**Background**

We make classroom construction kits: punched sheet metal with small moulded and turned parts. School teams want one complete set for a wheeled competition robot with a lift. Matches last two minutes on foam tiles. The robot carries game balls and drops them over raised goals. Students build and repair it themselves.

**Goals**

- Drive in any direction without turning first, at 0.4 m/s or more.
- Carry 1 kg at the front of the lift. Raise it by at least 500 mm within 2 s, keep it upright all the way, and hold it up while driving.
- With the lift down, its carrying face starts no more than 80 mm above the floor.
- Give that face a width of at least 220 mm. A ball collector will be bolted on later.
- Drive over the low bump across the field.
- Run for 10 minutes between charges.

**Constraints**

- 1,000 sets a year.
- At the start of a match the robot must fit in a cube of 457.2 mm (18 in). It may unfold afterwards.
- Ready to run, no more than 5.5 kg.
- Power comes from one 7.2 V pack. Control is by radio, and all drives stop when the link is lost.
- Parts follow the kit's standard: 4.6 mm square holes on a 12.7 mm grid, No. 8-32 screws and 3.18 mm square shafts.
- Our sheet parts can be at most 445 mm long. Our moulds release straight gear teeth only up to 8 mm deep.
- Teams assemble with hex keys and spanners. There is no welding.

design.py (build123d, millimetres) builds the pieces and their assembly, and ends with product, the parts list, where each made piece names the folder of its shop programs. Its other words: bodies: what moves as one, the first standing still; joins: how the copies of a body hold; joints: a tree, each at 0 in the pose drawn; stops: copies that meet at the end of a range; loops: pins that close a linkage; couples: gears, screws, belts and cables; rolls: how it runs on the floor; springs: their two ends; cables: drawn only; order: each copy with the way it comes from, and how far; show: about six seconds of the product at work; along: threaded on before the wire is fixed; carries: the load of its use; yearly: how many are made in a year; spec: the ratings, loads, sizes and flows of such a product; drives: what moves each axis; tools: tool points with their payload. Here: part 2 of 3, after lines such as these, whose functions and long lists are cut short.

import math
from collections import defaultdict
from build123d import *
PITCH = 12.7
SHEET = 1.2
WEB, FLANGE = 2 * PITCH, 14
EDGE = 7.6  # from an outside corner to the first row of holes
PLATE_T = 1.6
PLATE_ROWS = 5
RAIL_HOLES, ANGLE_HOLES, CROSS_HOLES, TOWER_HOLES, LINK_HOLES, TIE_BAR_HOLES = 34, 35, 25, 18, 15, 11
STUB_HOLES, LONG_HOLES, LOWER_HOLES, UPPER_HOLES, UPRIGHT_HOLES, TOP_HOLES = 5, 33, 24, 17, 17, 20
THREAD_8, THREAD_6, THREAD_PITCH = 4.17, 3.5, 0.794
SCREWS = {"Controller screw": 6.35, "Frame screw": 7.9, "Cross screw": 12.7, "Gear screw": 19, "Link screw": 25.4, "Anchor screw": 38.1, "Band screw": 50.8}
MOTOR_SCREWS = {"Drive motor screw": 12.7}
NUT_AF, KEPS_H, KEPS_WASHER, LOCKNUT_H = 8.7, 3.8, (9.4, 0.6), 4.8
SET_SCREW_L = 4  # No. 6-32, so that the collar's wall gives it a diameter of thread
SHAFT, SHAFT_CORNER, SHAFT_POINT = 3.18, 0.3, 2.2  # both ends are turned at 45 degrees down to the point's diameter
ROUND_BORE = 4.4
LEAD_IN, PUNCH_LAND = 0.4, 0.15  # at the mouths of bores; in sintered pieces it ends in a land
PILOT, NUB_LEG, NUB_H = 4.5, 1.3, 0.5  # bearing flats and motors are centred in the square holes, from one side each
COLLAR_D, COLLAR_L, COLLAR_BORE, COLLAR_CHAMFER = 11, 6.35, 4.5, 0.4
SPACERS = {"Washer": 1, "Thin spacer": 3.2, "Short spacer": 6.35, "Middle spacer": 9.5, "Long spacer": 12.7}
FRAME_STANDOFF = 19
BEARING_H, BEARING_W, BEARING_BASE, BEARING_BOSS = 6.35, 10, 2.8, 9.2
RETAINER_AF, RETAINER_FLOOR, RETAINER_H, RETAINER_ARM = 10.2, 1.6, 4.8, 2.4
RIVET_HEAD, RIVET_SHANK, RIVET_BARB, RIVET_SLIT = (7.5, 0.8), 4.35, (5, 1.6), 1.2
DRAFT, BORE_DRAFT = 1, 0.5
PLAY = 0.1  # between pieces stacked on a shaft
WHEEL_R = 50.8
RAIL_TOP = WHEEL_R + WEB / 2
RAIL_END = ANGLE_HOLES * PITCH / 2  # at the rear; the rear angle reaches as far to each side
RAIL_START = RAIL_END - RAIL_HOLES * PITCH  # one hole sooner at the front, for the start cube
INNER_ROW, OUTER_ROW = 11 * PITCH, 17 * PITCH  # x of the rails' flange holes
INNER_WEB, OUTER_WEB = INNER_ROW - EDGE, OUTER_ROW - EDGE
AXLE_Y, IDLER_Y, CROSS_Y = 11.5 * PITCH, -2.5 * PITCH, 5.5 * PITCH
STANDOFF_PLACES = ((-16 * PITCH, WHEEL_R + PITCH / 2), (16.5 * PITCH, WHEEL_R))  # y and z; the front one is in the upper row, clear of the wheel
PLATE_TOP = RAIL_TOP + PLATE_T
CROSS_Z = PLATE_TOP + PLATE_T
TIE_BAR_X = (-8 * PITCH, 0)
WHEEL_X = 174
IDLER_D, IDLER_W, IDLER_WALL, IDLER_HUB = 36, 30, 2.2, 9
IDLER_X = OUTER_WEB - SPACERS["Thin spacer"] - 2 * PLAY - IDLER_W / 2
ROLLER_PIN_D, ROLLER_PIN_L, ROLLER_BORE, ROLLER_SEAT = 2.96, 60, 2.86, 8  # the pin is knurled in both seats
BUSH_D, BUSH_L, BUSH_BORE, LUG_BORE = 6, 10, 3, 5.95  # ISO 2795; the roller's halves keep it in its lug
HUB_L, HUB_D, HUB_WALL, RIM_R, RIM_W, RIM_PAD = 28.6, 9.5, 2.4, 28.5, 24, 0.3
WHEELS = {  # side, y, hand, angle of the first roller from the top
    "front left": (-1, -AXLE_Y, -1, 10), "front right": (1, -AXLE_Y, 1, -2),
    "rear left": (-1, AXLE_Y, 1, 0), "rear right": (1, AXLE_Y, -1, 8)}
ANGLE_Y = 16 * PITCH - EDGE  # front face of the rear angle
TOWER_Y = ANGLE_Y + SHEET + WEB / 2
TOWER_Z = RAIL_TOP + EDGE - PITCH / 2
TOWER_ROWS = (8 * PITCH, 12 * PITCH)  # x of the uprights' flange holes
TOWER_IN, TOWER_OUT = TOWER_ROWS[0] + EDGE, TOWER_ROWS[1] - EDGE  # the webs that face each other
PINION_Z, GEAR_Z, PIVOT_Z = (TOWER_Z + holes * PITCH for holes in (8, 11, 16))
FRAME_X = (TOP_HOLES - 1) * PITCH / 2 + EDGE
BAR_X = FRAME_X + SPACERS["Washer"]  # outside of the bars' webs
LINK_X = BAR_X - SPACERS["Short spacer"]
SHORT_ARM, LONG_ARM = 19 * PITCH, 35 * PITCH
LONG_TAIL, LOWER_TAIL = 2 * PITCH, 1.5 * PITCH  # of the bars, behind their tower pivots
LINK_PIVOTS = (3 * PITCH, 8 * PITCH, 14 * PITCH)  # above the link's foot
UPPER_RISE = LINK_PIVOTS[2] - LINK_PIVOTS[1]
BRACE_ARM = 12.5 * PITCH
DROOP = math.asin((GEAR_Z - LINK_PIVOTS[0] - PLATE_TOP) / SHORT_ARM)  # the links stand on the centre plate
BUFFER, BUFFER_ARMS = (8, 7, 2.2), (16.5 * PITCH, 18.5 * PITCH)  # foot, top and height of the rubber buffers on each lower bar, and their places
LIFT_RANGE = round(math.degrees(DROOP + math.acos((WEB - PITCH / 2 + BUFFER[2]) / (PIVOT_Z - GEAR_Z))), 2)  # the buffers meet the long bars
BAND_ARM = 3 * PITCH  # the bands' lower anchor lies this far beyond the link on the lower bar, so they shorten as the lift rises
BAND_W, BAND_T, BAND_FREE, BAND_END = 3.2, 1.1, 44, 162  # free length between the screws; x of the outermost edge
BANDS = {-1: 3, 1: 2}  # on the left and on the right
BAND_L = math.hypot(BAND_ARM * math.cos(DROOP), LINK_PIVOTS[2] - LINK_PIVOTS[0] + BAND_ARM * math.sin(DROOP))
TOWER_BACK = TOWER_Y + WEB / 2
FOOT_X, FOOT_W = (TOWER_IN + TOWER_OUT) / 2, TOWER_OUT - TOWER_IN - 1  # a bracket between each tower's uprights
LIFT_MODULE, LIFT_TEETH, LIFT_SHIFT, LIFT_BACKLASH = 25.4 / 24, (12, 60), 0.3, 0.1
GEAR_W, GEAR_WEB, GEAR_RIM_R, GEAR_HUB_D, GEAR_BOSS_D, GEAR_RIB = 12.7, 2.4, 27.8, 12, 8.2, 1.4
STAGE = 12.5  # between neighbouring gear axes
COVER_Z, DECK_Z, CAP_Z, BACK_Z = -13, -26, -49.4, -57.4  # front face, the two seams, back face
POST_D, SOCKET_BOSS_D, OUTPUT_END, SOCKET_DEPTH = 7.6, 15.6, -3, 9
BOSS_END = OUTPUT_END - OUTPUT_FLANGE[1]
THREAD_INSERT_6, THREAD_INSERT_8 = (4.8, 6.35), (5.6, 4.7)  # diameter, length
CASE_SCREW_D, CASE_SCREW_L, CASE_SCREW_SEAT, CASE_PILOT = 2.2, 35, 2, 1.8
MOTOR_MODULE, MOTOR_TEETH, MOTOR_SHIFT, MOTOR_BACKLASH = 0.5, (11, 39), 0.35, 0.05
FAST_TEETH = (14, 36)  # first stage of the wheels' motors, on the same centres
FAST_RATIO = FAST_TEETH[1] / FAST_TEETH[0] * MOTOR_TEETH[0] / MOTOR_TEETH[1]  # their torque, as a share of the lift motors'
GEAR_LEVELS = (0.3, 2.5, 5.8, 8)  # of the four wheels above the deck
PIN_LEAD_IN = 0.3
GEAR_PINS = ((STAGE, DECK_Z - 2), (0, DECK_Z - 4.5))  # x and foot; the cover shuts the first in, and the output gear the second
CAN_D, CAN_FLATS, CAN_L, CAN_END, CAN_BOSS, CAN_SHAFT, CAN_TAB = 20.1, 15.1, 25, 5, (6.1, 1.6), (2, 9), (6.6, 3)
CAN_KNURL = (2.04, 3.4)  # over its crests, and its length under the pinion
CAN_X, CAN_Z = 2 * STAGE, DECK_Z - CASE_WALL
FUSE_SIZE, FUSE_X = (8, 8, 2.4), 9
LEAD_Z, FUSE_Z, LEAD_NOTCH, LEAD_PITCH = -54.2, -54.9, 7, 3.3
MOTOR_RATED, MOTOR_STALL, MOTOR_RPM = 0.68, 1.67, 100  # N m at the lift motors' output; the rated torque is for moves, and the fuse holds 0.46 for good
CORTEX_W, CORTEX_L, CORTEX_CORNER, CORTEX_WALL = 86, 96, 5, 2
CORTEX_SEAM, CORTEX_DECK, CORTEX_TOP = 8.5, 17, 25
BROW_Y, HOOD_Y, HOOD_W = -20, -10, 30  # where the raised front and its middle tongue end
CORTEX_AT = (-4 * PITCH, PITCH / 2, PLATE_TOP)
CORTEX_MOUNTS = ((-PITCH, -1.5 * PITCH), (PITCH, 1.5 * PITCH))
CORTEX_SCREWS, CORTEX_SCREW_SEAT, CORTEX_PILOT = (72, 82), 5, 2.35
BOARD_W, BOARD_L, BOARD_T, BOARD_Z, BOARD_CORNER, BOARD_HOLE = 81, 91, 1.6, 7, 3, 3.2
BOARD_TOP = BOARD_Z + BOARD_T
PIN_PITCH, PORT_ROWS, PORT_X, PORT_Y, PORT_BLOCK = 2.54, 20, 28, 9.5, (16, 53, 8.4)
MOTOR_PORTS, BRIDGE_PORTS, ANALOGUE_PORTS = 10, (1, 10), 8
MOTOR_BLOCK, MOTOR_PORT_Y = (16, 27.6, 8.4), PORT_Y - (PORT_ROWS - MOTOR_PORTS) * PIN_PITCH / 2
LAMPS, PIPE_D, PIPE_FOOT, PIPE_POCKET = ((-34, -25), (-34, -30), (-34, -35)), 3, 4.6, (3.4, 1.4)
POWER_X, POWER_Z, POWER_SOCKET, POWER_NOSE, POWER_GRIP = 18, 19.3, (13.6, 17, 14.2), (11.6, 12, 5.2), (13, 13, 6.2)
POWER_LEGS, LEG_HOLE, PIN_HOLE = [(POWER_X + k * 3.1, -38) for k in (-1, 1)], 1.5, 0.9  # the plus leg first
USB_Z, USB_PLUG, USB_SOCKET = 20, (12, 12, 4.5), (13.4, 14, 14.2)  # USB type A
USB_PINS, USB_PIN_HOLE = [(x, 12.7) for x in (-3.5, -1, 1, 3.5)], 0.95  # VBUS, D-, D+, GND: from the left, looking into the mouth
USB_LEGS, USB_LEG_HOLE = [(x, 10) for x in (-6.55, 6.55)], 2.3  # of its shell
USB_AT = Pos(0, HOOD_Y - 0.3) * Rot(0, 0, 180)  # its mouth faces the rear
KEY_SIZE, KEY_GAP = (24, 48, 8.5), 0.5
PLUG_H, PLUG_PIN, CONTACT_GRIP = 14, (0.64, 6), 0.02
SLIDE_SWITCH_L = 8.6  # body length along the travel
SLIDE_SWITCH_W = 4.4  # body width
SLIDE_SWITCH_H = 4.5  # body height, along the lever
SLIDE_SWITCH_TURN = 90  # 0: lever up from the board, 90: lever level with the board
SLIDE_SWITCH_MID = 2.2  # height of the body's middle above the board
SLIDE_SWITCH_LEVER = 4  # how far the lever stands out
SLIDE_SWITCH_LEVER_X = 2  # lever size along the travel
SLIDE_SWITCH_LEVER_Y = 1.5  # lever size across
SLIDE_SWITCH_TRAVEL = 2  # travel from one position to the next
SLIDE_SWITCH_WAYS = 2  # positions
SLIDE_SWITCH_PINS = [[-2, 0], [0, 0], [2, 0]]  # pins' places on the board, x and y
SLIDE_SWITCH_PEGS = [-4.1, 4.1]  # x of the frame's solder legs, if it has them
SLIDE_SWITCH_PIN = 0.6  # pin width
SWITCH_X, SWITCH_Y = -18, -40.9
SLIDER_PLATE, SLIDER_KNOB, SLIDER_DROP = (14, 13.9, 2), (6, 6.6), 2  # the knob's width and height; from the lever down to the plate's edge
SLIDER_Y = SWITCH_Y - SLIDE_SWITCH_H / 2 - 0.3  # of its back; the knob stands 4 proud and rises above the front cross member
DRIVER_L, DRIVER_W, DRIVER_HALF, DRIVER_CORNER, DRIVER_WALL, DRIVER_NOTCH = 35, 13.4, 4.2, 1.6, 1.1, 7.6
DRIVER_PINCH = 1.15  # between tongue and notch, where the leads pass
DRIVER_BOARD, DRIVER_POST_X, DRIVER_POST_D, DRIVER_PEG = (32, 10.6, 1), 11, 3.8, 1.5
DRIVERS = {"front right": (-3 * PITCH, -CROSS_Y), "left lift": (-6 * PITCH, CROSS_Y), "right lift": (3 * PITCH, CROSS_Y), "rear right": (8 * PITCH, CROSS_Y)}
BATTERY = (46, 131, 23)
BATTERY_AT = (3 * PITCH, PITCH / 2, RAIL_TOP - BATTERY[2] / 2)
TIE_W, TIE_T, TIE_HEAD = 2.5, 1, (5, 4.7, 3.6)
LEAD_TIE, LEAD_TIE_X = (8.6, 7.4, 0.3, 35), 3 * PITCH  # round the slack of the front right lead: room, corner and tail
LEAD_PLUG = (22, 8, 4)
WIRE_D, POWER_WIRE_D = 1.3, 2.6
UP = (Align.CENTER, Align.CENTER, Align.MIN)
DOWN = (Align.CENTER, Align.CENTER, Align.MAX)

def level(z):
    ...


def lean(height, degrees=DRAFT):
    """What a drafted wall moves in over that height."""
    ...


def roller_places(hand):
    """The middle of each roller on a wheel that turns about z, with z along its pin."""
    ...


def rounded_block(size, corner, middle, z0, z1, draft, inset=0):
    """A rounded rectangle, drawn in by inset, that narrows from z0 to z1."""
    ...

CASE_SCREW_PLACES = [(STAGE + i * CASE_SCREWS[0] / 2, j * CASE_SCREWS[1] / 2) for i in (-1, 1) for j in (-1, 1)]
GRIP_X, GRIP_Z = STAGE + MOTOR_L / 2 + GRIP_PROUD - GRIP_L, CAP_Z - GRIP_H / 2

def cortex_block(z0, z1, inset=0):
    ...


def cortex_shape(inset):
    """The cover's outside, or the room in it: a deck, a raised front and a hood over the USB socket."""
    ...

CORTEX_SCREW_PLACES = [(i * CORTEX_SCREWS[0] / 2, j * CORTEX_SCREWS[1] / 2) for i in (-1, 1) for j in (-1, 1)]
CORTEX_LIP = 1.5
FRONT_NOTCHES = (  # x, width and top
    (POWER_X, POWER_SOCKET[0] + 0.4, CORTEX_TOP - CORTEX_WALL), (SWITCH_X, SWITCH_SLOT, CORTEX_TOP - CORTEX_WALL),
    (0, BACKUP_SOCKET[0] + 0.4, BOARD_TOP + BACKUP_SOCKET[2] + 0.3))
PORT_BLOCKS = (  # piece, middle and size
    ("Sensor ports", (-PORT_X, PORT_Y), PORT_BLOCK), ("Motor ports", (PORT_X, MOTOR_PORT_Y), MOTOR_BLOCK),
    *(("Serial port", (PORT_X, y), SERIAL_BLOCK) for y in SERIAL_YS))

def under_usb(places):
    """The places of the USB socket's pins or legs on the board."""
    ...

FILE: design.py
def make_controller_base():
    with BuildPart() as part:
        add(cortex_block(CORTEX_SEAM, 0))
        fillet(part.faces().sort_by(Axis.Z)[0].edges(), 1)
        add(cortex_block(CORTEX_SEAM, CORTEX_SEAM + CORTEX_LIP, CORTEX_WALL / 2 + 0.05))
        add(cortex_block(CORTEX_SEAM + CORTEX_LIP, CORTEX_WALL, CORTEX_WALL), mode=Mode.SUBTRACT)
        for x, width, _ in FRONT_NOTCHES:
            with Locations((x, -CORTEX_L / 2, CORTEX_SEAM)):
                Box(width, 3 * CORTEX_WALL, CORTEX_LIP, align=UP, mode=Mode.SUBTRACT)
        with Locations(*[(x, y, CORTEX_WALL) for x, y in CORTEX_SCREW_PLACES]):
            Cone(4.1, 4.1 - lean(BOARD_Z), BOARD_Z - CORTEX_WALL, align=UP)
        with Locations(*CORTEX_SCREW_PLACES):
            Cone(3, 3 - lean(CORTEX_SCREW_SEAT), CORTEX_SCREW_SEAT, align=UP, mode=Mode.SUBTRACT)
            Hole(BOARD_HOLE / 2)
        with Locations(*CORTEX_MOUNTS):
            Cone(4.6, 4.6 - lean(BOARD_Z), BOARD_Z - 0.3, align=UP)
            Cylinder(THREAD_INSERT_8[0] / 2 - 0.02, THREAD_INSERT_8[1] + 0.8, align=UP, mode=Mode.SUBTRACT)
    return part.part


def usb_window():
    with BuildPart() as window:
        with Locations((0, HOOD_Y - CORTEX_WALL, CORTEX_TOP - CORTEX_WALL)):
            Box(USB_SOCKET[0] + 0.6, 2 * CORTEX_WALL, CORTEX_TOP - CORTEX_DECK, align=DOWN)
    return window.part


def front_notches():
    with BuildPart() as notches:
        for x, width, top in FRONT_NOTCHES:
            with BuildSketch(level(CORTEX_SEAM)):
                with Locations((x, -CORTEX_L / 2)):
                    Rectangle(width + 2 * lean(top - CORTEX_SEAM), 3 * CORTEX_WALL)
            extrude(amount=top - CORTEX_SEAM, taper=DRAFT)
    return notches.part


def make_controller_cover():
    with BuildPart() as part:
        add(cortex_shape(0))
        fillet(part.faces().sort_by(Axis.Z)[-1].edges(), 1)
        add(cortex_shape(CORTEX_WALL), mode=Mode.SUBTRACT)
        add(cortex_block(CORTEX_SEAM, CORTEX_SEAM + CORTEX_LIP + PLAY, CORTEX_WALL / 2 - 0.05), mode=Mode.SUBTRACT)
        for x, y in CORTEX_SCREW_PLACES:
            height = (CORTEX_TOP if y < BROW_Y else CORTEX_DECK) - CORTEX_WALL - BOARD_TOP
            with Locations((x, y, BOARD_TOP)):
                Cone(2.95, 2.95 + lean(height), height, align=UP)
                Cone(CORTEX_PILOT / 2, CORTEX_PILOT / 2 - lean(height, BORE_DRAFT), height, align=UP, mode=Mode.SUBTRACT)
        for _, middle, size in PORT_BLOCKS:
            with Locations((*middle, CORTEX_DECK)):
                Box(size[0] + 0.6, size[1] + 0.6, CORTEX_WALL, align=DOWN, mode=Mode.SUBTRACT)
        with Locations(*[(x, y, CORTEX_TOP) for x, y in LAMPS]):
            Cylinder(PIPE_D / 2 + PLAY, CORTEX_WALL, align=DOWN, mode=Mode.SUBTRACT)
        add(usb_window(), mode=Mode.SUBTRACT)
        add(front_notches(), mode=Mode.SUBTRACT)
    return part.part


def make_controller_board():
    with BuildPart() as part:
        with BuildSketch():
            RectangleRounded(BOARD_W, BOARD_L, BOARD_CORNER)
            with Locations(*CORTEX_SCREW_PLACES):
                Circle(BOARD_HOLE / 2, mode=Mode.SUBTRACT)
            with Locations(*POWER_LEGS, *[(SWITCH_X + x, SWITCH_Y) for x in SLIDE_SWITCH_PEGS]):
                Circle(LEG_HOLE / 2, mode=Mode.SUBTRACT)
            with Locations(*[(SWITCH_X + x, SWITCH_Y + y) for x, y in SLIDE_SWITCH_PINS]):
                Circle(PIN_HOLE / 2, mode=Mode.SUBTRACT)
            for places, hole in ((USB_PINS, USB_PIN_HOLE), (USB_LEGS, USB_LEG_HOLE)):
                with Locations(*under_usb(places)):
                    Circle(hole / 2, mode=Mode.SUBTRACT)
        extrude(amount=BOARD_T)
    return part.part


def make_switch_slider():
    """Pressed on the switch's lever, which points along z. Its plate slides behind the front wall and closes the slot."""
    (width, length, thickness), (knob, height) = SLIDER_PLATE, SLIDER_KNOB
    middle, core_from = length / 2 - SLIDER_DROP, SLIDE_SWITCH_LEVER_Y / 2 + 1.4
    core = length - SLIDER_DROP - core_from - 1.8
    with BuildPart() as part:
        add(rounded_block((width, length), 0.5, (0, middle), 0, thickness, DRAFT))
        add(rounded_block((knob, length - 0.4), 1, (0, middle), thickness, thickness + height, DRAFT))
        fillet(part.faces().sort_by(Axis.Z)[-1].edges(), 0.6)
        add(rounded_block((knob - 3.2, core), 0.5, (0, core_from + core / 2), 0, thickness + height - 1.6, DRAFT), mode=Mode.SUBTRACT)
        Box(SLIDE_SWITCH_LEVER_X - 0.06, SLIDE_SWITCH_LEVER_Y - 0.06, SLIDE_SWITCH_LEVER - 0.3, align=UP, mode=Mode.SUBTRACT)
    return part.part


def make_driver_shell():
    """One of two like halves, its rim on z = 0. Its peg passes the board into the other's post, and its tongue pinches the leads in the other's notch."""
    floor, seat, wires = DRIVER_WALL - DRIVER_HALF, -(DRIVER_BOARD[2] + PLAY) / 2, (DRIVER_BOARD[2] + WIRE_D) / 2
    with BuildPart() as part:
        add(rounded_block((DRIVER_L, DRIVER_W), DRIVER_CORNER, (0, 0), 0, -DRIVER_HALF, DRAFT))
        fillet(part.faces().sort_by(Axis.Z)[0].edges(), 0.8)
        add(rounded_block((DRIVER_L, DRIVER_W), DRIVER_CORNER, (0, 0), 0, floor, DRAFT, DRIVER_WALL), mode=Mode.SUBTRACT)
        with Locations((-DRIVER_L / 2, 0)):
            Box(3 * DRIVER_WALL, DRIVER_NOTCH, wires + DRIVER_PINCH / 2, align=DOWN, mode=Mode.SUBTRACT)
        with Locations(((DRIVER_L - DRIVER_WALL) / 2, 0)):
            Box(DRIVER_WALL, DRIVER_NOTCH - 2 * PLAY, wires - DRIVER_PINCH / 2, align=UP)
        with Locations((-DRIVER_POST_X, 0, floor), (DRIVER_POST_X, 0, floor)):
            Cylinder(DRIVER_POST_D / 2, seat - floor, align=UP)
        with Locations((DRIVER_POST_X, 0, seat)):
            Cylinder(DRIVER_PEG / 2, DRIVER_HALF - DRIVER_WALL, align=UP)
        with Locations((-DRIVER_POST_X, 0, floor)):
            Cylinder(DRIVER_PEG / 2 + PLAY, seat - floor, align=UP, mode=Mode.SUBTRACT)
    return part.part


def make_driver_board():
    with BuildPart() as part:
        with BuildSketch():
            Rectangle(*DRIVER_BOARD[:2])
            with GridLocations(2 * DRIVER_POST_X, 0, 2, 1):
                Circle(DRIVER_PEG / 2 + 0.1, mode=Mode.SUBTRACT)
        extrude(amount=DRIVER_BOARD[2])
    return part.part


# ================================================================ bought parts
def make_button_screw(thread, length, head):
    diameter, height, key = head
    with BuildPart() as part:
        with BuildSketch(Plane.XZ):
            with BuildLine():
                Polyline((0.25 * diameter, height), (0, height), (0, -length), (thread / 2 - 0.4, -length), (thread / 2, 0.4 - length), (thread / 2, 0), (diameter / 2, 0), (diameter / 2, 0.3))
                RadiusArc((diameter / 2, 0.3), (0.25 * diameter, height), -diameter / 2)
            make_face()
        revolve(axis=Axis.Z)
        with BuildSketch(level(height)):
            RegularPolygon(key / 2, 6, major_radius=False)
        extrude(amount=-0.7 * height, mode=Mode.SUBTRACT)
    return part.part


def make_tapping_screw(thread, length, head_d, head_h):
    with BuildPart() as part:
        with BuildSketch(Plane.XZ):
            Polygon((0, -length), (0.1 * thread, -length), (thread / 2, 0.8 * thread - length), (thread / 2, 0), (head_d / 2, 0),
                    (head_d / 2, 0.55 * head_h), (head_d / 3, head_h), (0, head_h), align=None)
        revolve(axis=Axis.Z)
        with Locations((0, 0, head_h)):
            with PolarLocations(0, 2, angular_range=180):
                Box(head_d / 2, head_d / 8, head_h / 2, align=DOWN, mode=Mode.SUBTRACT)
    return part.part


def make_nut(hexagon_from, hexagon_to, round_d, round_from, round_to):
    with BuildPart() as part:
        with BuildSketch(level(hexagon_from)):
            RegularPolygon(NUT_AF / 2, 6, major_radius=False)
        extrude(amount=hexagon_to - hexagon_from)
        with Locations((0, 0, round_from)):
            Cylinder(round_d / 2, round_to - round_from, align=UP)
        Hole(THREAD_8 / 2)
    return part.part


def make_set_screw():
    with BuildPart() as part:
        Cylinder(THREAD_6 / 2, SET_SCREW_L, align=DOWN)
        chamfer(part.edges().sort_by(Axis.Z)[0], 0.8)
        with BuildSketch():
            RegularPolygon(0.8, 6, major_radius=False)
        extrude(amount=-1.8, mode=Mode.SUBTRACT)
    return part.part


def make_sleeve(outside, length, bore=ROUND_BORE):
    with BuildPart() as part:
        Cylinder(outside / 2, length, align=UP)
        Hole(bore / 2)
    return part.part


def make_motor_insert():
    """Its plain collar stands out of the post, and centres the motor in a square hole."""
    with BuildPart() as part:
        Cylinder(THREAD_INSERT_6[0] / 2, THREAD_INSERT_6[1], align=UP)
        Cylinder(PILOT / 2, THREAD_INSERT_6[1] + NUB_H, align=UP)
        chamfer(part.edges().sort_by(Axis.Z)[-1], 0.15)
        Hole(THREAD_6 / 2)
    return part.part


def make_bush(bore, outside, length, flange=None):
    """It stands on z = 0, or hangs there by its flange."""
    with BuildPart() as part:
        with Locations((0, 0, flange[1] - length if flange else 0)):
            Cylinder(outside / 2, length, align=UP)
        if flange:
            Cylinder(flange[0] / 2, flange[1], align=UP)
        Hole(bore / 2)
        rims = part.edges().filter_by(GeomType.CIRCLE).group_by(Axis.Z)
        chamfer(rims[0] + rims[-1], LEAD_IN if flange else PIN_LEAD_IN)
    return part.part


def make_buffer():
    with BuildPart() as part:
        Cone(BUFFER[0] / 2, BUFFER[1] / 2, BUFFER[2], align=UP)
        fillet(part.edges().sort_by(Axis.Z)[-1], 0.7)
    return part.part


def make_pin(diameter, length):
    with BuildPart() as part:
        Cylinder(diameter / 2, length, align=UP)
        chamfer(part.edges().filter_by(GeomType.CIRCLE), diameter / 10)
    return part.part


def make_push_rivet(blocks):
    grip = SHEET + blocks * BEARING_H
    with BuildPart() as part:
        Cylinder(RIVET_HEAD[0] / 2, RIVET_HEAD[1], align=UP)
        Cylinder(RIVET_SHANK / 2, grip, align=DOWN)
        with Locations((0, 0, -grip)):
            Cone(RIVET_SHANK / 2 - 0.4, RIVET_BARB[0] / 2, RIVET_BARB[1], align=DOWN)
        with Locations((0, 0, -SHEET)):
            Box(RIVET_SLIT, RIVET_BARB[0], grip + RIVET_BARB[1], align=DOWN, mode=Mode.SUBTRACT)
    return part.part


def can_block(diameter, top, length):
    with BuildPart() as block:
        with BuildSketch(level(top)):
            Circle(diameter / 2)
            Rectangle(diameter, CAN_FLATS + diameter - CAN_D, mode=Mode.INTERSECT)
        extrude(amount=-length)
    return block.part


def make_can_motor():
    with BuildPart() as part:
        add(can_block(CAN_D, 0, CAN_L - CAN_END))
        fillet(part.faces().sort_by(Axis.Z)[-1].edges(), 0.9)
        add(can_block(CAN_D - 1, CAN_END - CAN_L, CAN_END))  # brush holder
        Cylinder(CAN_BOSS[0] / 2, CAN_BOSS[1], align=UP)
        Cylinder(CAN_SHAFT[0] / 2 + 0.02, 2 * CAN_BOSS[1] + 2, mode=Mode.SUBTRACT)
        with Locations((0, 0, -CAN_L)):
            Cylinder(CAN_BOSS[0] / 2, CAN_TAB[1] / 2, align=DOWN)  # rear bearing
            with GridLocations(2 * CAN_TAB[0], 0, 2, 1):
                Box(0.4, 2, CAN_TAB[1], align=DOWN)  # terminals
    return part.part


def make_can_shaft():
    with BuildPart() as part:
        with Locations((0, 0, CAN_SHAFT[1])):
            Cylinder(CAN_SHAFT[0] / 2, CAN_SHAFT[1] + CAN_BOSS[1] + 0.9, align=DOWN)
        chamfer(part.edges().sort_by(Axis.Z)[-1], 0.2)
        with Locations((0, 0, CAN_BOSS[1] + PLAY)):
            Cylinder(CAN_KNURL[0] / 2, CAN_KNURL[1], align=UP)
    return part.part


def make_thermal_fuse():
    """Its long leg reaches the motor's inner terminal; the black lead is soldered to the short one."""
    with BuildPart() as part:
        Box(*FUSE_SIZE)
        fillet(part.edges().filter_by(Axis.Z), 2)
        for y, length in ((0, CAN_X - CAN_TAB[0] - 0.2 - FUSE_X), (2, FUSE_SIZE[0] / 2 + 2)):
            with Locations((0, y, -0.5)):
                Box(length, 0.8, 0.8, align=(Align.MIN, Align.CENTER, Align.CENTER))
    return part.part


def port_y(row, rows=MOTOR_PORTS):
    return (row - (rows - 1) / 2) * PIN_PITCH


def contacts(rows, two_wire=()):
    return [(column * PIN_PITCH, port_y(row, rows)) for row in range(rows) for column in (-1, 0, 1) if column >= 0 or row + 1 not in two_wire]


SENSOR_CONTACTS = contacts(PORT_ROWS)
MOTOR_CONTACTS = contacts(MOTOR_PORTS, BRIDGE_PORTS)
SERIAL_CONTACTS = [(port_y(k, 4), 0) for k in range(4)]


def make_port_block(size, holes):
    with BuildPart() as part:
        Box(*size, align=UP)
        with BuildSketch(level(size[2])):
            with Locations(*holes):
                Rectangle(PLUG_PIN[0] - CONTACT_GRIP, PLUG_PIN[0] - CONTACT_GRIP)
        extrude(amount=-PLUG_PIN[1] - 0.5, mode=Mode.SUBTRACT)
    return part.part


def make_port_plug(pins):
    with BuildPart() as part:
        Box(pins * PIN_PITCH, PIN_PITCH - PLAY, PLUG_H, align=UP)
        with GridLocations(PIN_PITCH, 0, pins, 1):
            Box(PLUG_PIN[0], PLUG_PIN[0], PLUG_PIN[1], align=DOWN)
    return part.part


def make_socket(size, mouth, height):
    """A board socket whose mouth opens at y = 0 toward -y, that high above the board."""
    with BuildPart() as part:
        Box(*size, align=(Align.CENTER, Align.MIN, Align.MIN))
        with Locations((0, 0, height)):
            Box(*mouth, align=(Align.CENTER, Align.MIN, Align.CENTER), mode=Mode.SUBTRACT)
    return part.part


def make_usb_socket():
    with BuildPart() as part:
        add(make_socket(USB_SOCKET, gripping(USB_PLUG), USB_Z - BOARD_TOP))
        for places, section in ((USB_PINS, (0.6, 0.3)), (USB_LEGS, (0.3, 1.8))):
            with Locations(*places):
                Box(*section, 3, align=DOWN)
    return part.part


def gripping(nose):
    return nose[0], nose[1], nose[2] - 2 * CONTACT_GRIP


def make_plug(nose, grip, corner, rise=0):
    with BuildPart() as part:
        with Locations((0, 0, rise)):
            Box(*grip, align=(Align.CENTER, Align.MAX, Align.CENTER))
        fillet(part.edges().filter_by(Axis.Y), corner)
        Box(*nose, align=(Align.CENTER, Align.MIN, Align.CENTER))
    return part.part


def make_radio_key():
    return make_plug(USB_PLUG, KEY_SIZE, 2.5, rise=CORTEX_DECK + KEY_GAP + KEY_SIZE[2] / 2 - USB_Z)


def make_light_pipe():
    """It stands over its LED, and its shoulder lies under the cover."""
    with BuildPart() as part:
        Cylinder(PIPE_D / 2, CORTEX_TOP - BOARD_TOP, align=UP)
        chamfer(part.edges().sort_by(Axis.Z)[-1], 0.3)
        Cylinder(PIPE_FOOT / 2, CORTEX_TOP - CORTEX_WALL - 3 * PLAY - BOARD_TOP, align=UP)
        Cylinder(PIPE_POCKET[0] / 2, PIPE_POCKET[1], align=UP, mode=Mode.SUBTRACT)
    return part.part


def make_slide_switch_body():
    run = SLIDE_SWITCH_TRAVEL * (SLIDE_SWITCH_WAYS - 1)
    with BuildPart() as body:
        with Locations(Location((0, 0, SLIDE_SWITCH_MID), (SLIDE_SWITCH_TURN, 0, 0))):
            Box(SLIDE_SWITCH_L - 0.4, SLIDE_SWITCH_W - 0.4, SLIDE_SWITCH_H)  # base
            with Locations((0, 0, 0.4)):
                Box(SLIDE_SWITCH_L, SLIDE_SWITCH_W, SLIDE_SWITCH_H - 0.8)  # steel frame folded round it
            with Locations((0, 0, SLIDE_SWITCH_H / 2)):
                Box(SLIDE_SWITCH_LEVER_X + run + 0.2, SLIDE_SWITCH_LEVER_Y + 0.2, 2, mode=Mode.SUBTRACT)
        with Locations(*[(x, y, -1.2) for x, y in SLIDE_SWITCH_PINS]):
            Box(SLIDE_SWITCH_PIN, 0.4, 4)
        for x in SLIDE_SWITCH_PEGS:
            with Locations((x, 0, -1)):
                Box(0.3, 1.1, 4)
    return body.part


def make_slide_switch_lever():
    with BuildPart() as lever:
        with Locations(Location((-SLIDE_SWITCH_TRAVEL * (SLIDE_SWITCH_WAYS - 1) / 2, 0, SLIDE_SWITCH_MID), (SLIDE_SWITCH_TURN, 0, 0))):
            with Locations((0, 0, SLIDE_SWITCH_H / 2 - 0.95)):
                Box(SLIDE_SWITCH_LEVER_X, SLIDE_SWITCH_LEVER_Y, SLIDE_SWITCH_LEVER + 0.95, align=(Align.CENTER, Align.CENTER, Align.MIN))
    return lever.part


def make_battery():
    """Six sub-C cells in two rows, sleeved. It is charged in place through its plug."""
    with BuildPart() as part:
        with BuildSketch(Plane.XZ):
            SlotOverall(BATTERY[0], BATTERY[2])
        extrude(amount=BATTERY[1] / 2, both=True)
        fillet(part.faces().filter_by(Axis.Y).edges(), 2)
    return part.part


def make_cable_tie(width, height, belly, tail):
    """A closed loop in the xz plane with that room inside and its lower corners of radius belly. Its head is on top at -x."""
    with BuildPart() as part:
        with BuildSketch(Plane.XZ) as loop:
            Rectangle(width, height)
            fillet(loop.vertices().group_by(Axis.Y)[0], belly)
            room = loop.sketch
            offset(amount=TIE_T)
            add(room, mode=Mode.SUBTRACT)
        extrude(amount=TIE_W / 2, both=True)
        with Locations((TIE_HEAD[0] / 2 - width / 2 - TIE_T, 0, height / 2)):
            Box(*TIE_HEAD, align=UP)
            Box(TIE_T, TIE_W, tail, align=UP)
    return part.part


def make_rubber_band():
    with BuildPart() as part:
        with BuildSketch():
            SlotCenterToCenter(BAND_L, THREAD_8 + 2 * BAND_T)
            SlotCenterToCenter(BAND_L, THREAD_8, mode=Mode.SUBTRACT)
        extrude(amount=BAND_W)
    return part.part


def make_lead_plug():
    with BuildPart() as part:
        Box(*LEAD_PLUG)
        chamfer(part.edges().filter_by(Axis.Z), 0.8)
        with Locations((0, 0, LEAD_PLUG[2] / 2)):
            Box(0.4, LEAD_PLUG[1], 0.8, mode=Mode.SUBTRACT)  # where plug and socket meet
    return part.part


# ================================================================ layout
# Each copy is entered once, with its place, the body that it moves with and the way that it comes in.
X, Y, Z = Vector(1, 0, 0), Vector(0, 1, 0), Vector(0, 0, 1)
SIDES = {"left": -1, "right": 1}
places, bodies = defaultdict(list), defaultdict(list, chassis=[])
order, joins, joints, couples, loops, springs, drives, cables = [], [], [], [], [], [], [], []


def stand(origin, z, x):
    return Plane(origin, x_dir=x, z_dir=z).location


def spot(at, *point):
    return (at * Pos(*point)).position


def axis(at, *way):
    return spot(at, *way) - at.position


def xyz(vector):
    return [round(v, 4) for v in vector]


def copy(piece, at, body):
    places[piece].append(at)
    bodies[body].append(f"{piece}-{len(places[piece])}")
    return bodies[body][-1]


def step(steps, names, *moves):
    """The moves lead from the place outward."""
    if len(moves) == 1:
        steps.append({"put": names, "from": xyz(moves[0].normalized()), "travel": round(moves[0].length, 2)})
    else:
        steps.append({"put": names, **({"path": [xyz(m) for m in moves]} if moves else {})})


def put(steps, piece, at, body, *moves):
    name = copy(piece, at, body)
    step(steps, [name], *moves)
    return name


def put_group(steps, name, own_steps, *moves):
    steps.append({"group": name, "steps": own_steps})
    step(steps, ["@" + name], *moves)


def wind(steps, piece, at, body, how="threaded"):
    name = copy(piece, at, body)
    steps.append({"put": [name], "in_place": how})
    return name


def hinge(name, on, at, about=X, **more):
    joints.append({"name": name, "type": "hinge", "on": on, "moves": name, "at": xyz(at), "axis": xyz(about), **more})


def square_to(way):
    return Y if abs(way.X) > 0.9 else X


def screw(steps, piece, body, head, into):
    length = {**SCREWS, **MOTOR_SCREWS}[piece]
    return put(steps, piece, stand(head, -into, square_to(into)), body, -into * (length + 3))


def bolt(steps, piece, body, head, into, grip, corners, open_side=None, nut="Keps nut"):
    """A screw and its nut, whose corners point along the member. Inside a channel the nut comes in from the open side."""
    name = screw(steps, piece, body, head, into)
    off = into * (SCREWS[piece] - grip + 0.5)
    put(steps, nut, stand(head + into * grip, into, corners), body, *((off, open_side * 20) if open_side else (off + into * 5,)))
    return name


def fit_block(steps, body, face, inward, along, piece="Bearing flat", rivets=(-1, 1)):
    """A three-hole block inside a web whose outside is at face, with push rivets in two of its holes."""
    block = put(steps, piece, stand(face + inward * SHEET, inward, along), body, inward * 30)
    for k in rivets:
        rivet = put(steps, "Push rivet", stand(face + along * (k * PITCH), -inward, along), body, -inward * 12)
        joins.append([rivet, block, "snap"])
    return block


class Shaft:
    """Pieces threaded on a shaft along x; each is placed by the distance of its inboard face from the middle plane."""

    def __init__(self, steps, body, side, centre, flat_face):
        self.steps, self.body, self.out, self.centre, self.flat_face = steps, body, X * side, centre, flat_face

    def at(self, x):
        return stand(self.centre + self.out * x, self.out, self.flat_face)

    def put(self, piece, x, way=1):
        return put(self.steps, piece, self.at(x), self.body, self.out * (way * 130))

    def collar(self, x, way=1):
        self.put("Collar", x, way)
        top = self.centre + self.out * (x + COLLAR_L / 2) + self.flat_face * (SHAFT / 2 + SET_SCREW_L)
        put(self.steps, "Set screw", stand(top, self.flat_face, X), self.body, self.flat_face * 6)


def meshing_angle(angle_now, teeth_now, toward, teeth_next):
    """The angle of a gear that lies in the direction toward from one that stands at angle_now."""
    return toward + 180 + (180 - (angle_now - toward) * teeth_now) / teeth_next


motors = {}


def motor(name, at, output, flat_face, fast=False):
    """The steps that build one motor module, whose socket turns with the body output."""
    steps, front = [], axis(at, 0, 0, 1)
    stages = [FAST_TEETH if fast else MOTOR_TEETH] + 3 * [MOTOR_TEETH]  # from the can to the output
    angles = [math.degrees(math.atan2(flat_face.dot(axis(at, 0, 1, 0)), flat_face.dot(axis(at, 1, 0, 0))))]
    for toward, (small, large) in zip((0, 180, 0, 0), reversed(stages)):
        angles.insert(0, meshing_angle(angles[0], large, toward, small))
    turning = [f"{name} rotor", *(f"{name} gear {k}" for k in (1, 2, 3)), output]
    axes = (CAN_X, STAGE, 0, STAGE, 0)

    put(steps, "Motor body", at, "chassis")
    can = copy("Can motor", at * Pos(CAN_X, 0, CAN_Z), "chassis")
    rotor = copy("Can shaft", at * Pos(CAN_X, 0, CAN_Z), turning[0])
    step(steps, [can, rotor], -front * 40)
    fuse = put(steps, "Thermal fuse", at * Pos(FUSE_X, 0, FUSE_Z + 0.5), "chassis", -front * 15)
    gears = [put(steps, "Fast pinion" if fast else "Motor pinion", at * Pos(CAN_X, 0, DECK_Z + GEAR_LEVELS[0]) * Rot(0, 0, angles[0]), turning[0], front * 15)]
    joins.extend([[fuse, can, "solder"], [gears[0], rotor, "press"]])
    for x, foot in GEAR_PINS:
        put(steps, "Gear pin", at * Pos(x, 0, foot), "chassis", front * 20)
    for k, z in enumerate(GEAR_LEVELS, 1):
        gears.append(put(steps, "Fast gear" if fast and k == 1 else "Cluster gear" if k < 4 else "Output gear", at * Pos(axes[k], 0, DECK_Z + z) * Rot(0, 0, angles[k]), turning[k], front * 20))
    cover = put(steps, "Motor cover", at, "chassis", front * 30)
    joins.append([put(steps, "Output bush", at * Pos(0, 0, BOSS_END), "chassis", front * 15), cover, "press"])
    for x in (PITCH, 2 * PITCH):
        joins.append([put(steps, "Motor insert", at * Pos(x, 0, -THREAD_INSERT_6[1]), "chassis", front * 10), cover, "press"])
    put(steps, "Lead grip", at * stand((GRIP_X, 0, GRIP_Z), X, Y), "chassis", -front * 15)
    put(steps, "Motor cap", at, "chassis", -front * 15)
    for x, y in CASE_SCREW_PLACES:
        put(steps, "Motor case screw", at * Pos(x, y, BACK_Z + CASE_SCREW_SEAT) * Rot(180, 0, 0), "chassis", -front * 40)
    for k in (3, 2, 1, 0):
        hinge(turning[k], "chassis", spot(at, axes[k], 0, DECK_Z))
        couples.append({"follows": turning[k], "drive": turning[k + 1], "ratio": -stages[k][1] / stages[k][0], "between": [gears[k], gears[k + 1]]})
    motors[name] = (at, [can, rotor])
    return steps


def drive(joint, name, ratio):
    drives.append({"joint": joint, "by": motors[name][1], "rated": MOTOR_RATED * ratio, "peak": MOTOR_STALL * ratio, "speed": MOTOR_RPM * 6 / ratio, "brake": False})


def wheel_top(name):
    return Z.rotate(Axis.X, WHEELS[name][3])

def lay_out_chassis():
    put(order, "Centre plate", Pos(0, 0, RAIL_TOP), "chassis")
    for side in SIDES.values():
        out = X * side
        put(order, "Rail", stand((side * INNER_WEB, RAIL_START, WHEEL_R), out, Y), "chassis", -Z * 40)
        for y in (-PITCH, PITCH):
            bolt(order, "Frame screw", "chassis", Vector(side * INNER_ROW, y, PLATE_TOP), -Z, PLATE_T + SHEET, Y, out)
    for x in TIE_BAR_X:
        put(order, "Controller bar", stand((x, 0, PLATE_TOP), Z, Y), "chassis", Z * 20)
    for y in (-CROSS_Y, CROSS_Y):
        seats = [Vector(side * INNER_ROW, y + row * PITCH / 2, RAIL_TOP) for side in SIDES.values() for row in (-1, 1)]
        for seat in seats:
            put(order, "Thin spacer", Pos(seat), "chassis", Z * 20)
        put(order, "Cross member", Pos(-CROSS_HOLES * PITCH / 2, y, CROSS_Z), "chassis", Z * 30)
        for seat in seats:
            bolt(order, "Cross screw", "chassis", seat + Z * (CROSS_Z + SHEET - RAIL_TOP), -Z, CROSS_Z - RAIL_TOP + 2 * SHEET, Y, X * math.copysign(1, seat.X))
        for x in TIE_BAR_X:
            bolt(order, "Frame screw", "chassis", Vector(x, y - math.copysign(PITCH / 2, y), CROSS_Z + SHEET), -Z, SHEET + PLATE_T, Y)
    put(order, "Rear angle", Pos(-RAIL_END, ANGLE_Y, RAIL_TOP), "chassis", Z * 40)
    for side in SIDES.values():
        put(order, "Tower foot", stand((side * FOOT_X, TOWER_BACK, RAIL_TOP + SHEET), Z, -X), "chassis", Z * 40)
        tie_to_rear_angle(side, INNER_ROW, sheets=2)
        fit_block(order, "chassis", Vector(side * INNER_WEB, IDLER_Y, WHEEL_R), X * side, Y)
    for name, (side, y, _, _) in WHEELS.items():
        out, face = X * side, Vector(side * INNER_WEB, y, WHEEL_R)
        hinge(f"{name} wheel", "chassis", (side * WHEEL_X, y, WHEEL_R))
        put_group(order, f"{name} motor", motor(name, stand(face, out, -Y), f"{name} wheel", wheel_top(name), fast=True), -out * 20)
        drive(f"{name} wheel", name, FAST_RATIO)
        mount_motor(order, face, out, -Y)


def mount_motor(steps, face, out, along):
    """Two screws draw a bearing flat and the motor's posts onto the web between them. The shaft runs in the flat's end hole."""
    fit_block(steps, "chassis", face + along * PITCH, out, along, rivets=())
    for k in (1, 2):
        screw(steps, "Drive motor screw", "chassis", face + along * (k * PITCH) + out * (SHEET + BEARING_H), -out)


def tie_to_rear_angle(side, row, sheets=1):
    for y in (ANGLE_Y + EDGE, ANGLE_Y + EDGE + PITCH):
        bolt(order, "Frame screw", "chassis", Vector(side * row, y, RAIL_TOP + sheets * SHEET), -Z, (sheets + 1) * SHEET, Y, X * side)


treads = defaultdict(list)


def mecanum_wheel(name):
    side, y, hand, _ = WHEELS[name]
    at, steps = stand((side * WHEEL_X, y, WHEEL_R), X, wheel_top(name)), []
    hub = put(steps, "Right hub" if hand > 0 else "Left hub", at, f"{name} wheel")
    for k, seat in enumerate(roller_places(hand), 1):
        roller, middle = f"{name} roller {k}", at * seat
        hinge(roller, f"{name} wheel", middle.position, axis(middle, 0, 0, 1))
        joins.append([put(steps, "Roller bush", middle * Pos(0, 0, -BUSH_L / 2), f"{name} wheel", axis(middle, 0, 0, 35)), hub, "press"])
        pin = put(steps, "Roller pin", middle * Pos(0, 0, -ROLLER_PIN_L / 2), roller, axis(middle, 0, 0, 65))
        for end, half in (("a", middle), ("b", middle * Rot(180, 0, 0))):
            moulding, outward = [], axis(half, 0, 0, 35)
            core = put(moulding, "Roller core", half, roller)
            treads[name].append(put(moulding, "Roller tread", half, roller, outward))
            put_group(steps, roller + end, moulding, outward)
            joins.extend([[treads[name][-1], core, "overmould"], [core, pin, "press"]])
    return steps


def lay_out_pods():
    bearing_face = INNER_WEB + SHEET + BEARING_H
    for name, (side, y, _, _) in WHEELS.items():
        shaft = Shaft(order, f"{name} wheel", side, Vector(0, y, WHEEL_R), wheel_top(name))
        shaft.put("Wheel shaft", INNER_WEB + OUTPUT_END - SOCKET_DEPTH + 0.5)
        inside = WHEEL_X - HUB_L / 2 - PLAY - SPACERS["Short spacer"]
        shaft.put("Long spacer", inside - PLAY - SPACERS["Long spacer"])
        shaft.put("Short spacer", inside)
        put_group(order, f"{name} mecanum", mecanum_wheel(name), shaft.out * 100)
        shaft.collar(WHEEL_X + HUB_L / 2)
        shaft.collar(OUTER_WEB - 3 * PLAY - COLLAR_L)
    for name, side in SIDES.items():
        out = X * side
        hinge(f"{name} idler", "chassis", (side * IDLER_X, IDLER_Y, WHEEL_R))
        shaft = Shaft(order, f"{name} idler", side, Vector(0, IDLER_Y, WHEEL_R), Z)
        shaft.put("Cross shaft", INNER_WEB - 1)
        shaft.put("Short spacer", bearing_face + PLAY)
        shaft.collar(bearing_face + 2 * PLAY + SPACERS["Short spacer"])
        shaft.collar(IDLER_X - IDLER_W / 2 - COLLAR_L)
        shaft.put("Bump idler", IDLER_X)
        shaft.put("Thin spacer", OUTER_WEB - PLAY - SPACERS["Thin spacer"])
        for y, z in STANDOFF_PLACES:
            put(order, "Pod standoff", stand((side * (INNER_WEB + SHEET), y, z), out, Y), "chassis", out * 100)
            screw(order, "Frame screw", "chassis", Vector(side * INNER_WEB, y, z), out)
        rail = []
        put(rail, "Rail", stand((side * OUTER_WEB, RAIL_START, WHEEL_R), out, Y), "chassis")
        for y in (-AXLE_Y, IDLER_Y, AXLE_Y):
            face = Vector(side * OUTER_WEB, y, WHEEL_R)
            fit_block(rail, "chassis", face, out, Y, rivets=())
            for k in (-1, 1):
                bolt(rail, "Cross screw", "chassis", face + Y * (k * PITCH), out, SHEET + BEARING_H, Y)
        put_group(order, f"{name} outer rail", rail, out * 50)
        for y, z in STANDOFF_PLACES:
            screw(order, "Frame screw", "chassis", Vector(side * (OUTER_WEB + SHEET), y, z), -out)
        tie_to_rear_angle(side, OUTER_ROW)


ALONG = Vector(0, -math.cos(DROOP), -math.sin(DROOP))  # the bars, from the towers to the front
ACROSS = Vector(0, -math.sin(DROOP), math.cos(DROOP))  # toward their upper flanges
PINION_AXIS, GEAR_AXIS, TOP_AXIS = (Vector(0, TOWER_Y, z) for z in (PINION_Z, GEAR_Z, PIVOT_Z))
LINK_FOOT = GEAR_AXIS + ALONG * SHORT_ARM - Z * LINK_PIVOTS[0]
FRAME_PIVOT = TOP_AXIS + ALONG * LONG_ARM
FRAME_FOOT = FRAME_PIVOT + Y * (EDGE + PITCH / 2) - Z * PITCH  # rear corner of the uprights
PINION_FLAT = Y.rotate(Axis.X, meshing_angle(math.degrees(DROOP) + 180, LIFT_TEETH[1], -90, LIFT_TEETH[0]))
BAND_ANCHOR = GEAR_AXIS + ALONG * (SHORT_ARM + BAND_ARM)
links, lift_gears, long_bars, buffers, band_screws = {}, {}, {}, {}, defaultdict(list)


def geared_bars():
    """Both lower bars with their gears, tied by the brace."""
    steps, middle = [], GEAR_AXIS + ALONG * BRACE_ARM - ACROSS * (PITCH / 2 + WEB / 2)
    put(steps, "Lift brace", stand(middle - X * (CROSS_HOLES * PITCH / 2), -ACROSS, X), "lift")
    for name, side in SIDES.items():
        out = X * side
        web = GEAR_AXIS + out * BAR_X
        bar = put(steps, "Lower bar", stand(web - ALONG * LOWER_TAIL - ACROSS * (PITCH / 2), out, ALONG), "lift", ACROSS * 30)
        for arm in BUFFER_ARMS:
            buffers[name] = put(steps, "Buffer", stand(web + out * EDGE + ALONG * arm + ACROSS * ((WEB - PITCH) / 2), ACROSS, X), "lift", ACROSS * 10)
            joins.append([buffers[name], bar, "glue"])
        put(steps, "Nut retainer", stand(BAND_ANCHOR + out * (BAR_X + SHEET), out, -ALONG), "lift", out * 20)
        band_screws[name].append(bolt(steps, "Anchor screw", "lift", BAND_ANCHOR + out * BAR_X, out, SHEET + RETAINER_FLOOR, ALONG, nut="Locknut"))
        for row in (-1, 1):
            bolt(steps, "Frame screw", "lift", middle + out * (BAR_X + EDGE) + ALONG * (row * PITCH / 2) - ACROSS * SHEET, ACROSS, 2 * SHEET, ALONG, out)
        gear = []
        lift_gears[name] = put(gear, "Lift gear", stand(web - out * (GEAR_W / 2), out, ALONG), "lift")
        put(gear, "Gear insert", stand(web, -out, ALONG), "lift", out * 10)
        put(gear, "Gear insert", stand(web - out * GEAR_W, out, ALONG), "lift", -out * 10)
        put_group(steps, f"{name} gear", gear, -out * 20)
        for k in (-1, 2):
            bolt(steps, "Gear screw", "lift", web + out * SHEET + ALONG * (k * PITCH), -out, SHEET + GEAR_W, ACROSS)
    return steps


def long_bar(name, side):
    """A full-length channel is too short for it, so a stub is spliced on at the tower."""
    steps, body, out = [], f"{name} long bar", X * side
    end = TOP_AXIS + out * BAR_X - ALONG * LONG_TAIL
    seam = end + ALONG * (STUB_HOLES * PITCH)
    put(steps, "Bar stub", stand(end, out, ALONG), body)
    long_bars[name] = put(steps, "Long bar", stand(seam, out, ALONG), body, out * 20)
    flange, grip = seam + out * EDGE + ACROSS * (WEB / 2) - ALONG * (PITCH / 2), SHEET + PLATE_T
    for middle, into in ((flange, -ACROSS), (seam, out)):
        put(steps, "Splice strap", stand(middle + into * SHEET, into, ALONG), body, out * 20)
    for k in (-1, 1):
        bolt(steps, "Frame screw", body, seam + ALONG * (k * PITCH), out, grip, ALONG)
    for k in (-1, 1):
        put(steps, "Keps nut", stand(flange + ALONG * (k * PITCH) - ACROSS * grip, -ACROSS, ALONG), body, out * 20)
        screw(steps, "Frame screw", body, flange + ALONG * (k * PITCH), -ACROSS)
    fit_block(steps, body, TOP_AXIS + out * BAR_X, out, ALONG, "Lock bar")
    return steps


def middle_link(name, side):
    steps, body, out = [], f"{name} link", X * side
    foot = LINK_FOOT + out * LINK_X
    links[name] = put(steps, "Middle link", stand(foot, -out, Z), body)
    for height in LINK_PIVOTS[:2]:
        fit_block(steps, body, foot + Z * height, -out, Z)
    top = foot + Z * (LINK_PIVOTS[2] - PITCH)  # the bands pull far out on the top pivot, so it runs in two flats, back to back
    flats = [fit_block(steps, body, top, -out, Z, rivets=()), fit_block(steps, body, top - out * SHEET, out, Z, rivets=())]
    for k in (-1, 0):
        rivet = put(steps, "Long rivet", stand(top + Z * (k * PITCH) - out * (SHEET + BEARING_H), -out, Z), body, -out * 20)
        joins.extend([rivet, block, "snap"] for block in flats)
    return steps


def front_frame():
    steps, body = [], "front frame"
    top_row = FRAME_FOOT + Z * ((UPRIGHT_HOLES - 0.5) * PITCH)
    corner = top_row + Z * EDGE + Y * (FRAME_STANDOFF + SHEET)
    put(steps, "Frame top", stand(corner - X * (TOP_HOLES * PITCH / 2), -Z, X), body)
    for side in SIDES.values():
        out = X * side
        posts = [top_row + out * (FRAME_X - EDGE - PITCH) - Z * (k * PITCH) for k in (0, 1)]
        for post in posts:
            put(steps, "Frame standoff", stand(post, Y, X), body, -Y * 30)
            screw(steps, "Frame screw", body, post + Y * (FRAME_STANDOFF + SHEET), -Y)
        start = FRAME_FOOT + out * FRAME_X + Z * (UPRIGHT_HOLES * PITCH if side < 0 else 0)
        put(steps, "Frame upright", stand(start, -Y, Z * side), body, -Y * 40)
        for post in posts:
            screw(steps, "Frame screw", body, post - Y * SHEET, Y)
        fit_block(steps, body, FRAME_PIVOT + out * FRAME_X + Z * PITCH, -out, Z, rivets=(0, 1))
        fit_block(steps, body, FRAME_PIVOT + out * FRAME_X + Z * UPPER_RISE, -out, Z)
    return steps


def pivot(steps, piece, body, centre, side, web, arm=-ALONG):
    """A screw through a bearing and a bar, its locknut left just free. A retainer on the bar makes it turn in the bearing."""
    head, seat = web - SHEET - BEARING_H - 2 * PLAY, BAR_X + SHEET
    put(steps, "Nut retainer", stand(centre + X * (side * seat), X * side, arm), body, X * (side * 20))
    return bolt(steps, piece, body, centre + X * (side * head), X * side, seat + RETAINER_FLOOR - head, ALONG, nut="Locknut")


def linkage():
    steps = geared_bars()
    hinge("lift", "chassis", GEAR_AXIS, -X, range=[0, LIFT_RANGE])
    low, middle, high = (LINK_FOOT + Z * height for height in LINK_PIVOTS)
    for name, side in SIDES.items():
        out, link = X * side, f"{name} link"
        spacer = lambda centre: put(steps, "Short spacer", stand(centre + out * LINK_X, out, Y), link, -Y * 40)
        put_group(steps, link, middle_link(name, side), -out * 30)
        spacer(low)
        pivot(steps, "Link screw", "lift", low, side, LINK_X)
        put_group(steps, f"{name} long bar", long_bar(name, side), out * 40)
        spacer(middle)
        pivot(steps, "Link screw", f"{name} long bar", middle, side, LINK_X)
        put(steps, "Upper bar", stand(high + out * BAR_X + (ACROSS - ALONG) * (PITCH / 2), out, ALONG), f"{name} upper bar", out * 30)
        band_screws[name].append(pivot(steps, "Band screw", f"{name} upper bar", high, side, LINK_X, ALONG))
        hinge(link, "lift", low + out * LINK_X, -X)
        hinge(f"{name} long bar", "chassis", TOP_AXIS + out * BAR_X, -X)
        hinge(f"{name} upper bar", link, high + out * BAR_X, -X)
        loops.append({"between": [link, f"{name} long bar"], "at": xyz(middle + out * BAR_X), "axis": xyz(X)})
        loops.append({"between": [f"{name} upper bar", "front frame"], "at": xyz(FRAME_PIVOT + Z * UPPER_RISE + out * BAR_X), "axis": xyz(X)})
    hinge("front frame", "left long bar", FRAME_PIVOT - X * BAR_X, -X)
    loops.append({"between": ["right long bar", "front frame"], "at": xyz(FRAME_PIVOT + X * BAR_X), "axis": xyz(X)})
    put_group(steps, "front frame", front_frame(), -Y * 80)
    for name, side in SIDES.items():
        for centre, body in ((FRAME_PIVOT, f"{name} long bar"), (FRAME_PIVOT + Z * UPPER_RISE, f"{name} upper bar")):
            put(steps, "Washer", stand(centre + X * (side * FRAME_X), X * side, Y), "front frame", -Y * 40)
            pivot(steps, "Gear screw", body, centre, side, FRAME_X)
    return steps


def tower(steps, name, side):
    """Shafts, pinion and the two uprights, closed round one side of the linkage."""
    out, pinion = X * side, f"{name} pinion"
    top = Shaft(steps, f"{name} long bar", side, TOP_AXIS, ACROSS)
    top.put("Cross shaft", 80 if side < 0 else 73)
    top.collar(BAR_X - COLLAR_L, -0.55)
    top.put("Thick spacer", TOWER_IN + 3 * PLAY, -0.45)
    top.put("Washer", BAR_X + SHEET + BEARING_H + PLAY)
    top.flat_face = -ALONG
    top.collar(TOWER_OUT - 3 * PLAY - COLLAR_L)
    geared = Shaft(steps, "lift", side, GEAR_AXIS, ACROSS)
    geared.put("Cross shaft", 66.5)
    geared.collar(TOWER_IN + 3 * PLAY, -0.45)
    geared.put("Long spacer", BAR_X + SHEET + PLAY)
    geared.put("Washer", BAR_X + SHEET + 3 * PLAY + SPACERS["Long spacer"])

    inner, face = [], PINION_AXIS + out * (TOWER_IN - SHEET)
    put(inner, "Tower upright", stand((side * TOWER_IN, TOWER_Y, TOWER_Z), -out, Z), "chassis")
    for centre in (TOP_AXIS, GEAR_AXIS):
        fit_block(inner, "chassis", centre + out * TOWER_IN, -out, Z)
    hinge(pinion, "chassis", PINION_AXIS + out * BAR_X)
    put_group(inner, f"{name} lift motor", motor(f"{name} lift", stand(face, out, -Z), pinion, PINION_FLAT), -out * 30)
    mount_motor(inner, face, out, -Z)
    put_group(steps, f"{name} inner upright", inner, -out * 46)

    driven = Shaft(steps, pinion, side, PINION_AXIS, min((PINION_FLAT.rotate(Axis.X, 90 * k) for k in range(4)), key=lambda way: way.Z - way.Y))
    driven.put("Pinion shaft", TOWER_IN - SHEET + OUTPUT_END - SOCKET_DEPTH + 0.5)
    x = TOWER_IN + BEARING_H + 3 * PLAY
    teeth = driven.put("Lift pinion", x)
    driven.put("Middle spacer", x + GEAR_W + PLAY / 2)
    driven.collar(x + GEAR_W + SPACERS["Middle spacer"] + PLAY)
    ratio = LIFT_TEETH[1] / LIFT_TEETH[0]
    couples.append({"follows": pinion, "drive": "lift", "ratio": ratio, "between": [teeth, lift_gears[name]]})
    drive("lift", f"{name} lift", ratio)

    outer = []
    put(outer, "Tower upright", stand((side * TOWER_OUT, TOWER_Y, TOWER_Z), out, Z), "chassis")
    for centre in (TOP_AXIS, GEAR_AXIS, PINION_AXIS):
        fit_block(outer, "chassis", centre + out * TOWER_OUT, out, Z)
    put_group(steps, f"{name} outer upright", outer, out * 50)


def lay_out_lift():
    steps = linkage()
    for name, side in SIDES.items():
        tower(steps, name, side)
    put_group(order, "towers and lift", steps, Z * 300)
    columns = [(side * x, X * (side * way)) for side in SIDES.values() for x, way in zip(TOWER_ROWS, (-1, 1))]
    first_row = TOWER_Z + PITCH / 2
    for x, open_side in columns:
        if abs(x) < INNER_ROW:  # no spanner fits the upright's corner, so this nut is in front; at the outer uprights the wheel leaves no room
            put(order, "Frame screw", stand((x, ANGLE_Y + 2 * SHEET, first_row), Y, X), "chassis", Y * (SCREWS["Frame screw"] + 1), open_side * 20)
            put(order, "Keps nut", stand((x, ANGLE_Y, first_row), -Y, X), "chassis", -Y * 10)
        bolt(order, "Frame screw", "chassis", Vector(x, ANGLE_Y, first_row + PITCH), Y, 2 * SHEET, Z, open_side)
    put(order, "Rear plate", stand((0, TOWER_BACK, TOWER_Z + PLATE_ROWS * PITCH / 2), Y, X), "chassis", Y * 30)
    for x, open_side in columns:
        for z in (first_row + 2 * PITCH, first_row + 4 * PITCH):
            bolt(order, "Frame screw", "chassis", Vector(x, TOWER_BACK + SHEET, z), -Y, 2 * SHEET, Z, open_side * 3)
    for side in SIDES.values():
        for z in (first_row + 2 * PITCH, first_row + 3 * PITCH):
            bolt(order, "Frame screw", "chassis", Vector(side * FOOT_X, TOWER_BACK + SHEET, z), -Y, 2 * SHEET, X, -Y * 2)
    for name, side in SIDES.items():
        out, ends = X * side, {"lift": BAND_ANCHOR, f"{name} upper bar": LINK_FOOT + Z * LINK_PIVOTS[2]}
        for k in range(BANDS[side]):
            low, high = (end + out * (BAND_END - (k + 0.5) * BAND_W) for end in ends.values())
            band = wind(order, "Rubber band", stand((low + high - out * BAND_W) / 2, out, high - low), f"{name} link", "opened")
            springs.append({"copy": band, "from": ["lift", xyz(low)], "to": [f"{name} upper bar", xyz(high)]})
        for (body, end), band_screw in zip(ends.items(), band_screws[name]):
            joins.append([put(order, "Band stop", stand(end + out * (BAND_END + PLAY), out, Z), body, out * 15), band_screw, "press"])


CORTEX = Pos(CORTEX_AT)
PORTS = {"front left": 1, "front right": 3, "left lift": 5, "right lift": 7, "rear right": 8, "rear left": 10}


def port_plug(name):
    """Ports 1 and 10 have bridges of their own, on two of a row's three contacts."""
    return CORTEX * Pos(PORT_X + (0 if name in DRIVERS else PIN_PITCH / 2), MOTOR_PORT_Y + port_y(PORTS[name] - 1), BOARD_TOP + PORT_BLOCK[2])


def driver_place(name):
    """Its input is at -x and its output at +x."""
    return Pos(*DRIVERS[name], CROSS_Z + SHEET + DRIVER_HALF) * Rot(0, 0, 180 if name == "right lift" else 0)


def lay_out_electrics():
    steps, front = [], -CORTEX_L / 2
    base = put(steps, "Controller base", CORTEX, "chassis")
    for x, y in CORTEX_MOUNTS:
        joins.append([put(steps, "Controller insert", CORTEX * Pos(x, y, 0), "chassis", -Z * 10), base, "press"])
    fitted, on_board = [], CORTEX * Pos(0, 0, BOARD_TOP)
    board = put(fitted, "Controller board", CORTEX * Pos(0, 0, BOARD_Z), "chassis")
    sockets = {}
    for piece, at in (*((piece, Pos(*middle)) for piece, middle, _ in PORT_BLOCKS),
                      ("Battery socket", Pos(POWER_X, front + 0.5)), ("Backup socket", Pos(0, front + 0.5)), ("USB socket", USB_AT)):
        sockets[piece] = put(fitted, piece, on_board * at, "chassis", Z * 20)
        joins.append([sockets[piece], board, "solder"])
    switch_at = on_board * Pos(SWITCH_X, SWITCH_Y)
    switch = copy("Power switch", switch_at, "chassis")
    lever = copy("Switch lever", switch_at, "switch")
    step(fitted, [switch, lever], Z * 20)
    slider = put(fitted, "Switch slider", on_board * stand((SWITCH_X - SLIDE_SWITCH_TRAVEL / 2, SLIDER_Y, SLIDE_SWITCH_MID), -Y, X), "switch", -Y * 10)
    put_group(steps, "fitted board", fitted, Z * 20)
    joints.append({"name": "switch", "type": "slide", "on": "chassis", "moves": "switch", "at": xyz(spot(switch_at, 0, 0, SLIDE_SWITCH_MID)), "axis": xyz(X), "range": [0, SLIDE_SWITCH_TRAVEL], "holds_by": [switch, lever]})
    joins.extend([[switch, board, "solder"], [slider, lever, "press"]])
    for x, y in LAMPS:
        put(steps, "Light pipe", on_board * Pos(x, y), "chassis", Z * 20)
    put(steps, "Controller cover", CORTEX, "chassis", Z * 30)
    for x, y in CORTEX_SCREW_PLACES:
        put(steps, "Controller case screw", CORTEX * Pos(x, y, CORTEX_SCREW_SEAT) * Rot(180, 0, 0), "chassis", -Z * 20)
    key = put(steps, "Radio key", CORTEX * Pos(0, HOOD_Y + 0.1, USB_Z) * Rot(0, 0, 180), "chassis", Y * 60)
    joins.append([key, sockets["USB socket"], "press"])  # the socket's contact springs hold it
    put_group(order, "controller", steps, Z * 40)
    for x, y in CORTEX_MOUNTS:
        screw(order, "Controller screw", "chassis", spot(CORTEX, x, y, -PLATE_T), Z)
    for name in PORTS:
        joins.append([put(order, "Three-wire plug" if name in DRIVERS else "Two-wire plug", port_plug(name), "chassis", Z * 20), sockets["Motor ports"], "press"])
    joins.append([put(order, "Battery plug", CORTEX * Pos(POWER_X, front + 0.5, POWER_Z), "chassis", -Y * 20), sockets["Battery socket"], "press"])

    for name in DRIVERS:
        steps, at = [], driver_place(name)
        lower = put(steps, "Driver shell", at, "chassis")
        put(steps, "Driver board", at * Pos(0, 0, -DRIVER_BOARD[2] / 2), "chassis", Z * 10)
        upper = put(steps, "Driver shell", at * Rot(0, 180, 0), "chassis", Z * 10)
        put_group(order, f"{name} driver", steps, Z * 20)
        tie = wind(order, "Driver tie", Pos(at.position - Z * (SHEET / 2)) * Rot(0, 0, 90), "chassis")
        joins.extend([[lower, upper, "glue"], [tie, upper, "tie"]])  # solvent cement on the rims
    corner = Vector(LEAD_TIE_X, -CROSS_Y - WEB / 2, CROSS_Z)
    tie = wind(order, "Lead tie", stand(corner + Vector(0, LEAD_TIE[1], LEAD_TIE[0]) / 2, -Y, Z), "chassis")
    joins.append([tie, "Cross member-1", "tie"])
    battery = put(order, "Battery", Pos(BATTERY_AT), "chassis", -Z * 30)
    for y in (-PITCH, PITCH):
        tie = wind(order, "Battery tie", Pos(BATTERY_AT[0], y, PLATE_TOP - (PLATE_T + BATTERY[2]) / 2), "chassis")
        joins.extend([[tie, battery, "tie"], [tie, "Centre plate-1", "tie"]])


lay_out_chassis()
lay_out_electrics()
lay_out_lift()
lay_out_pods()
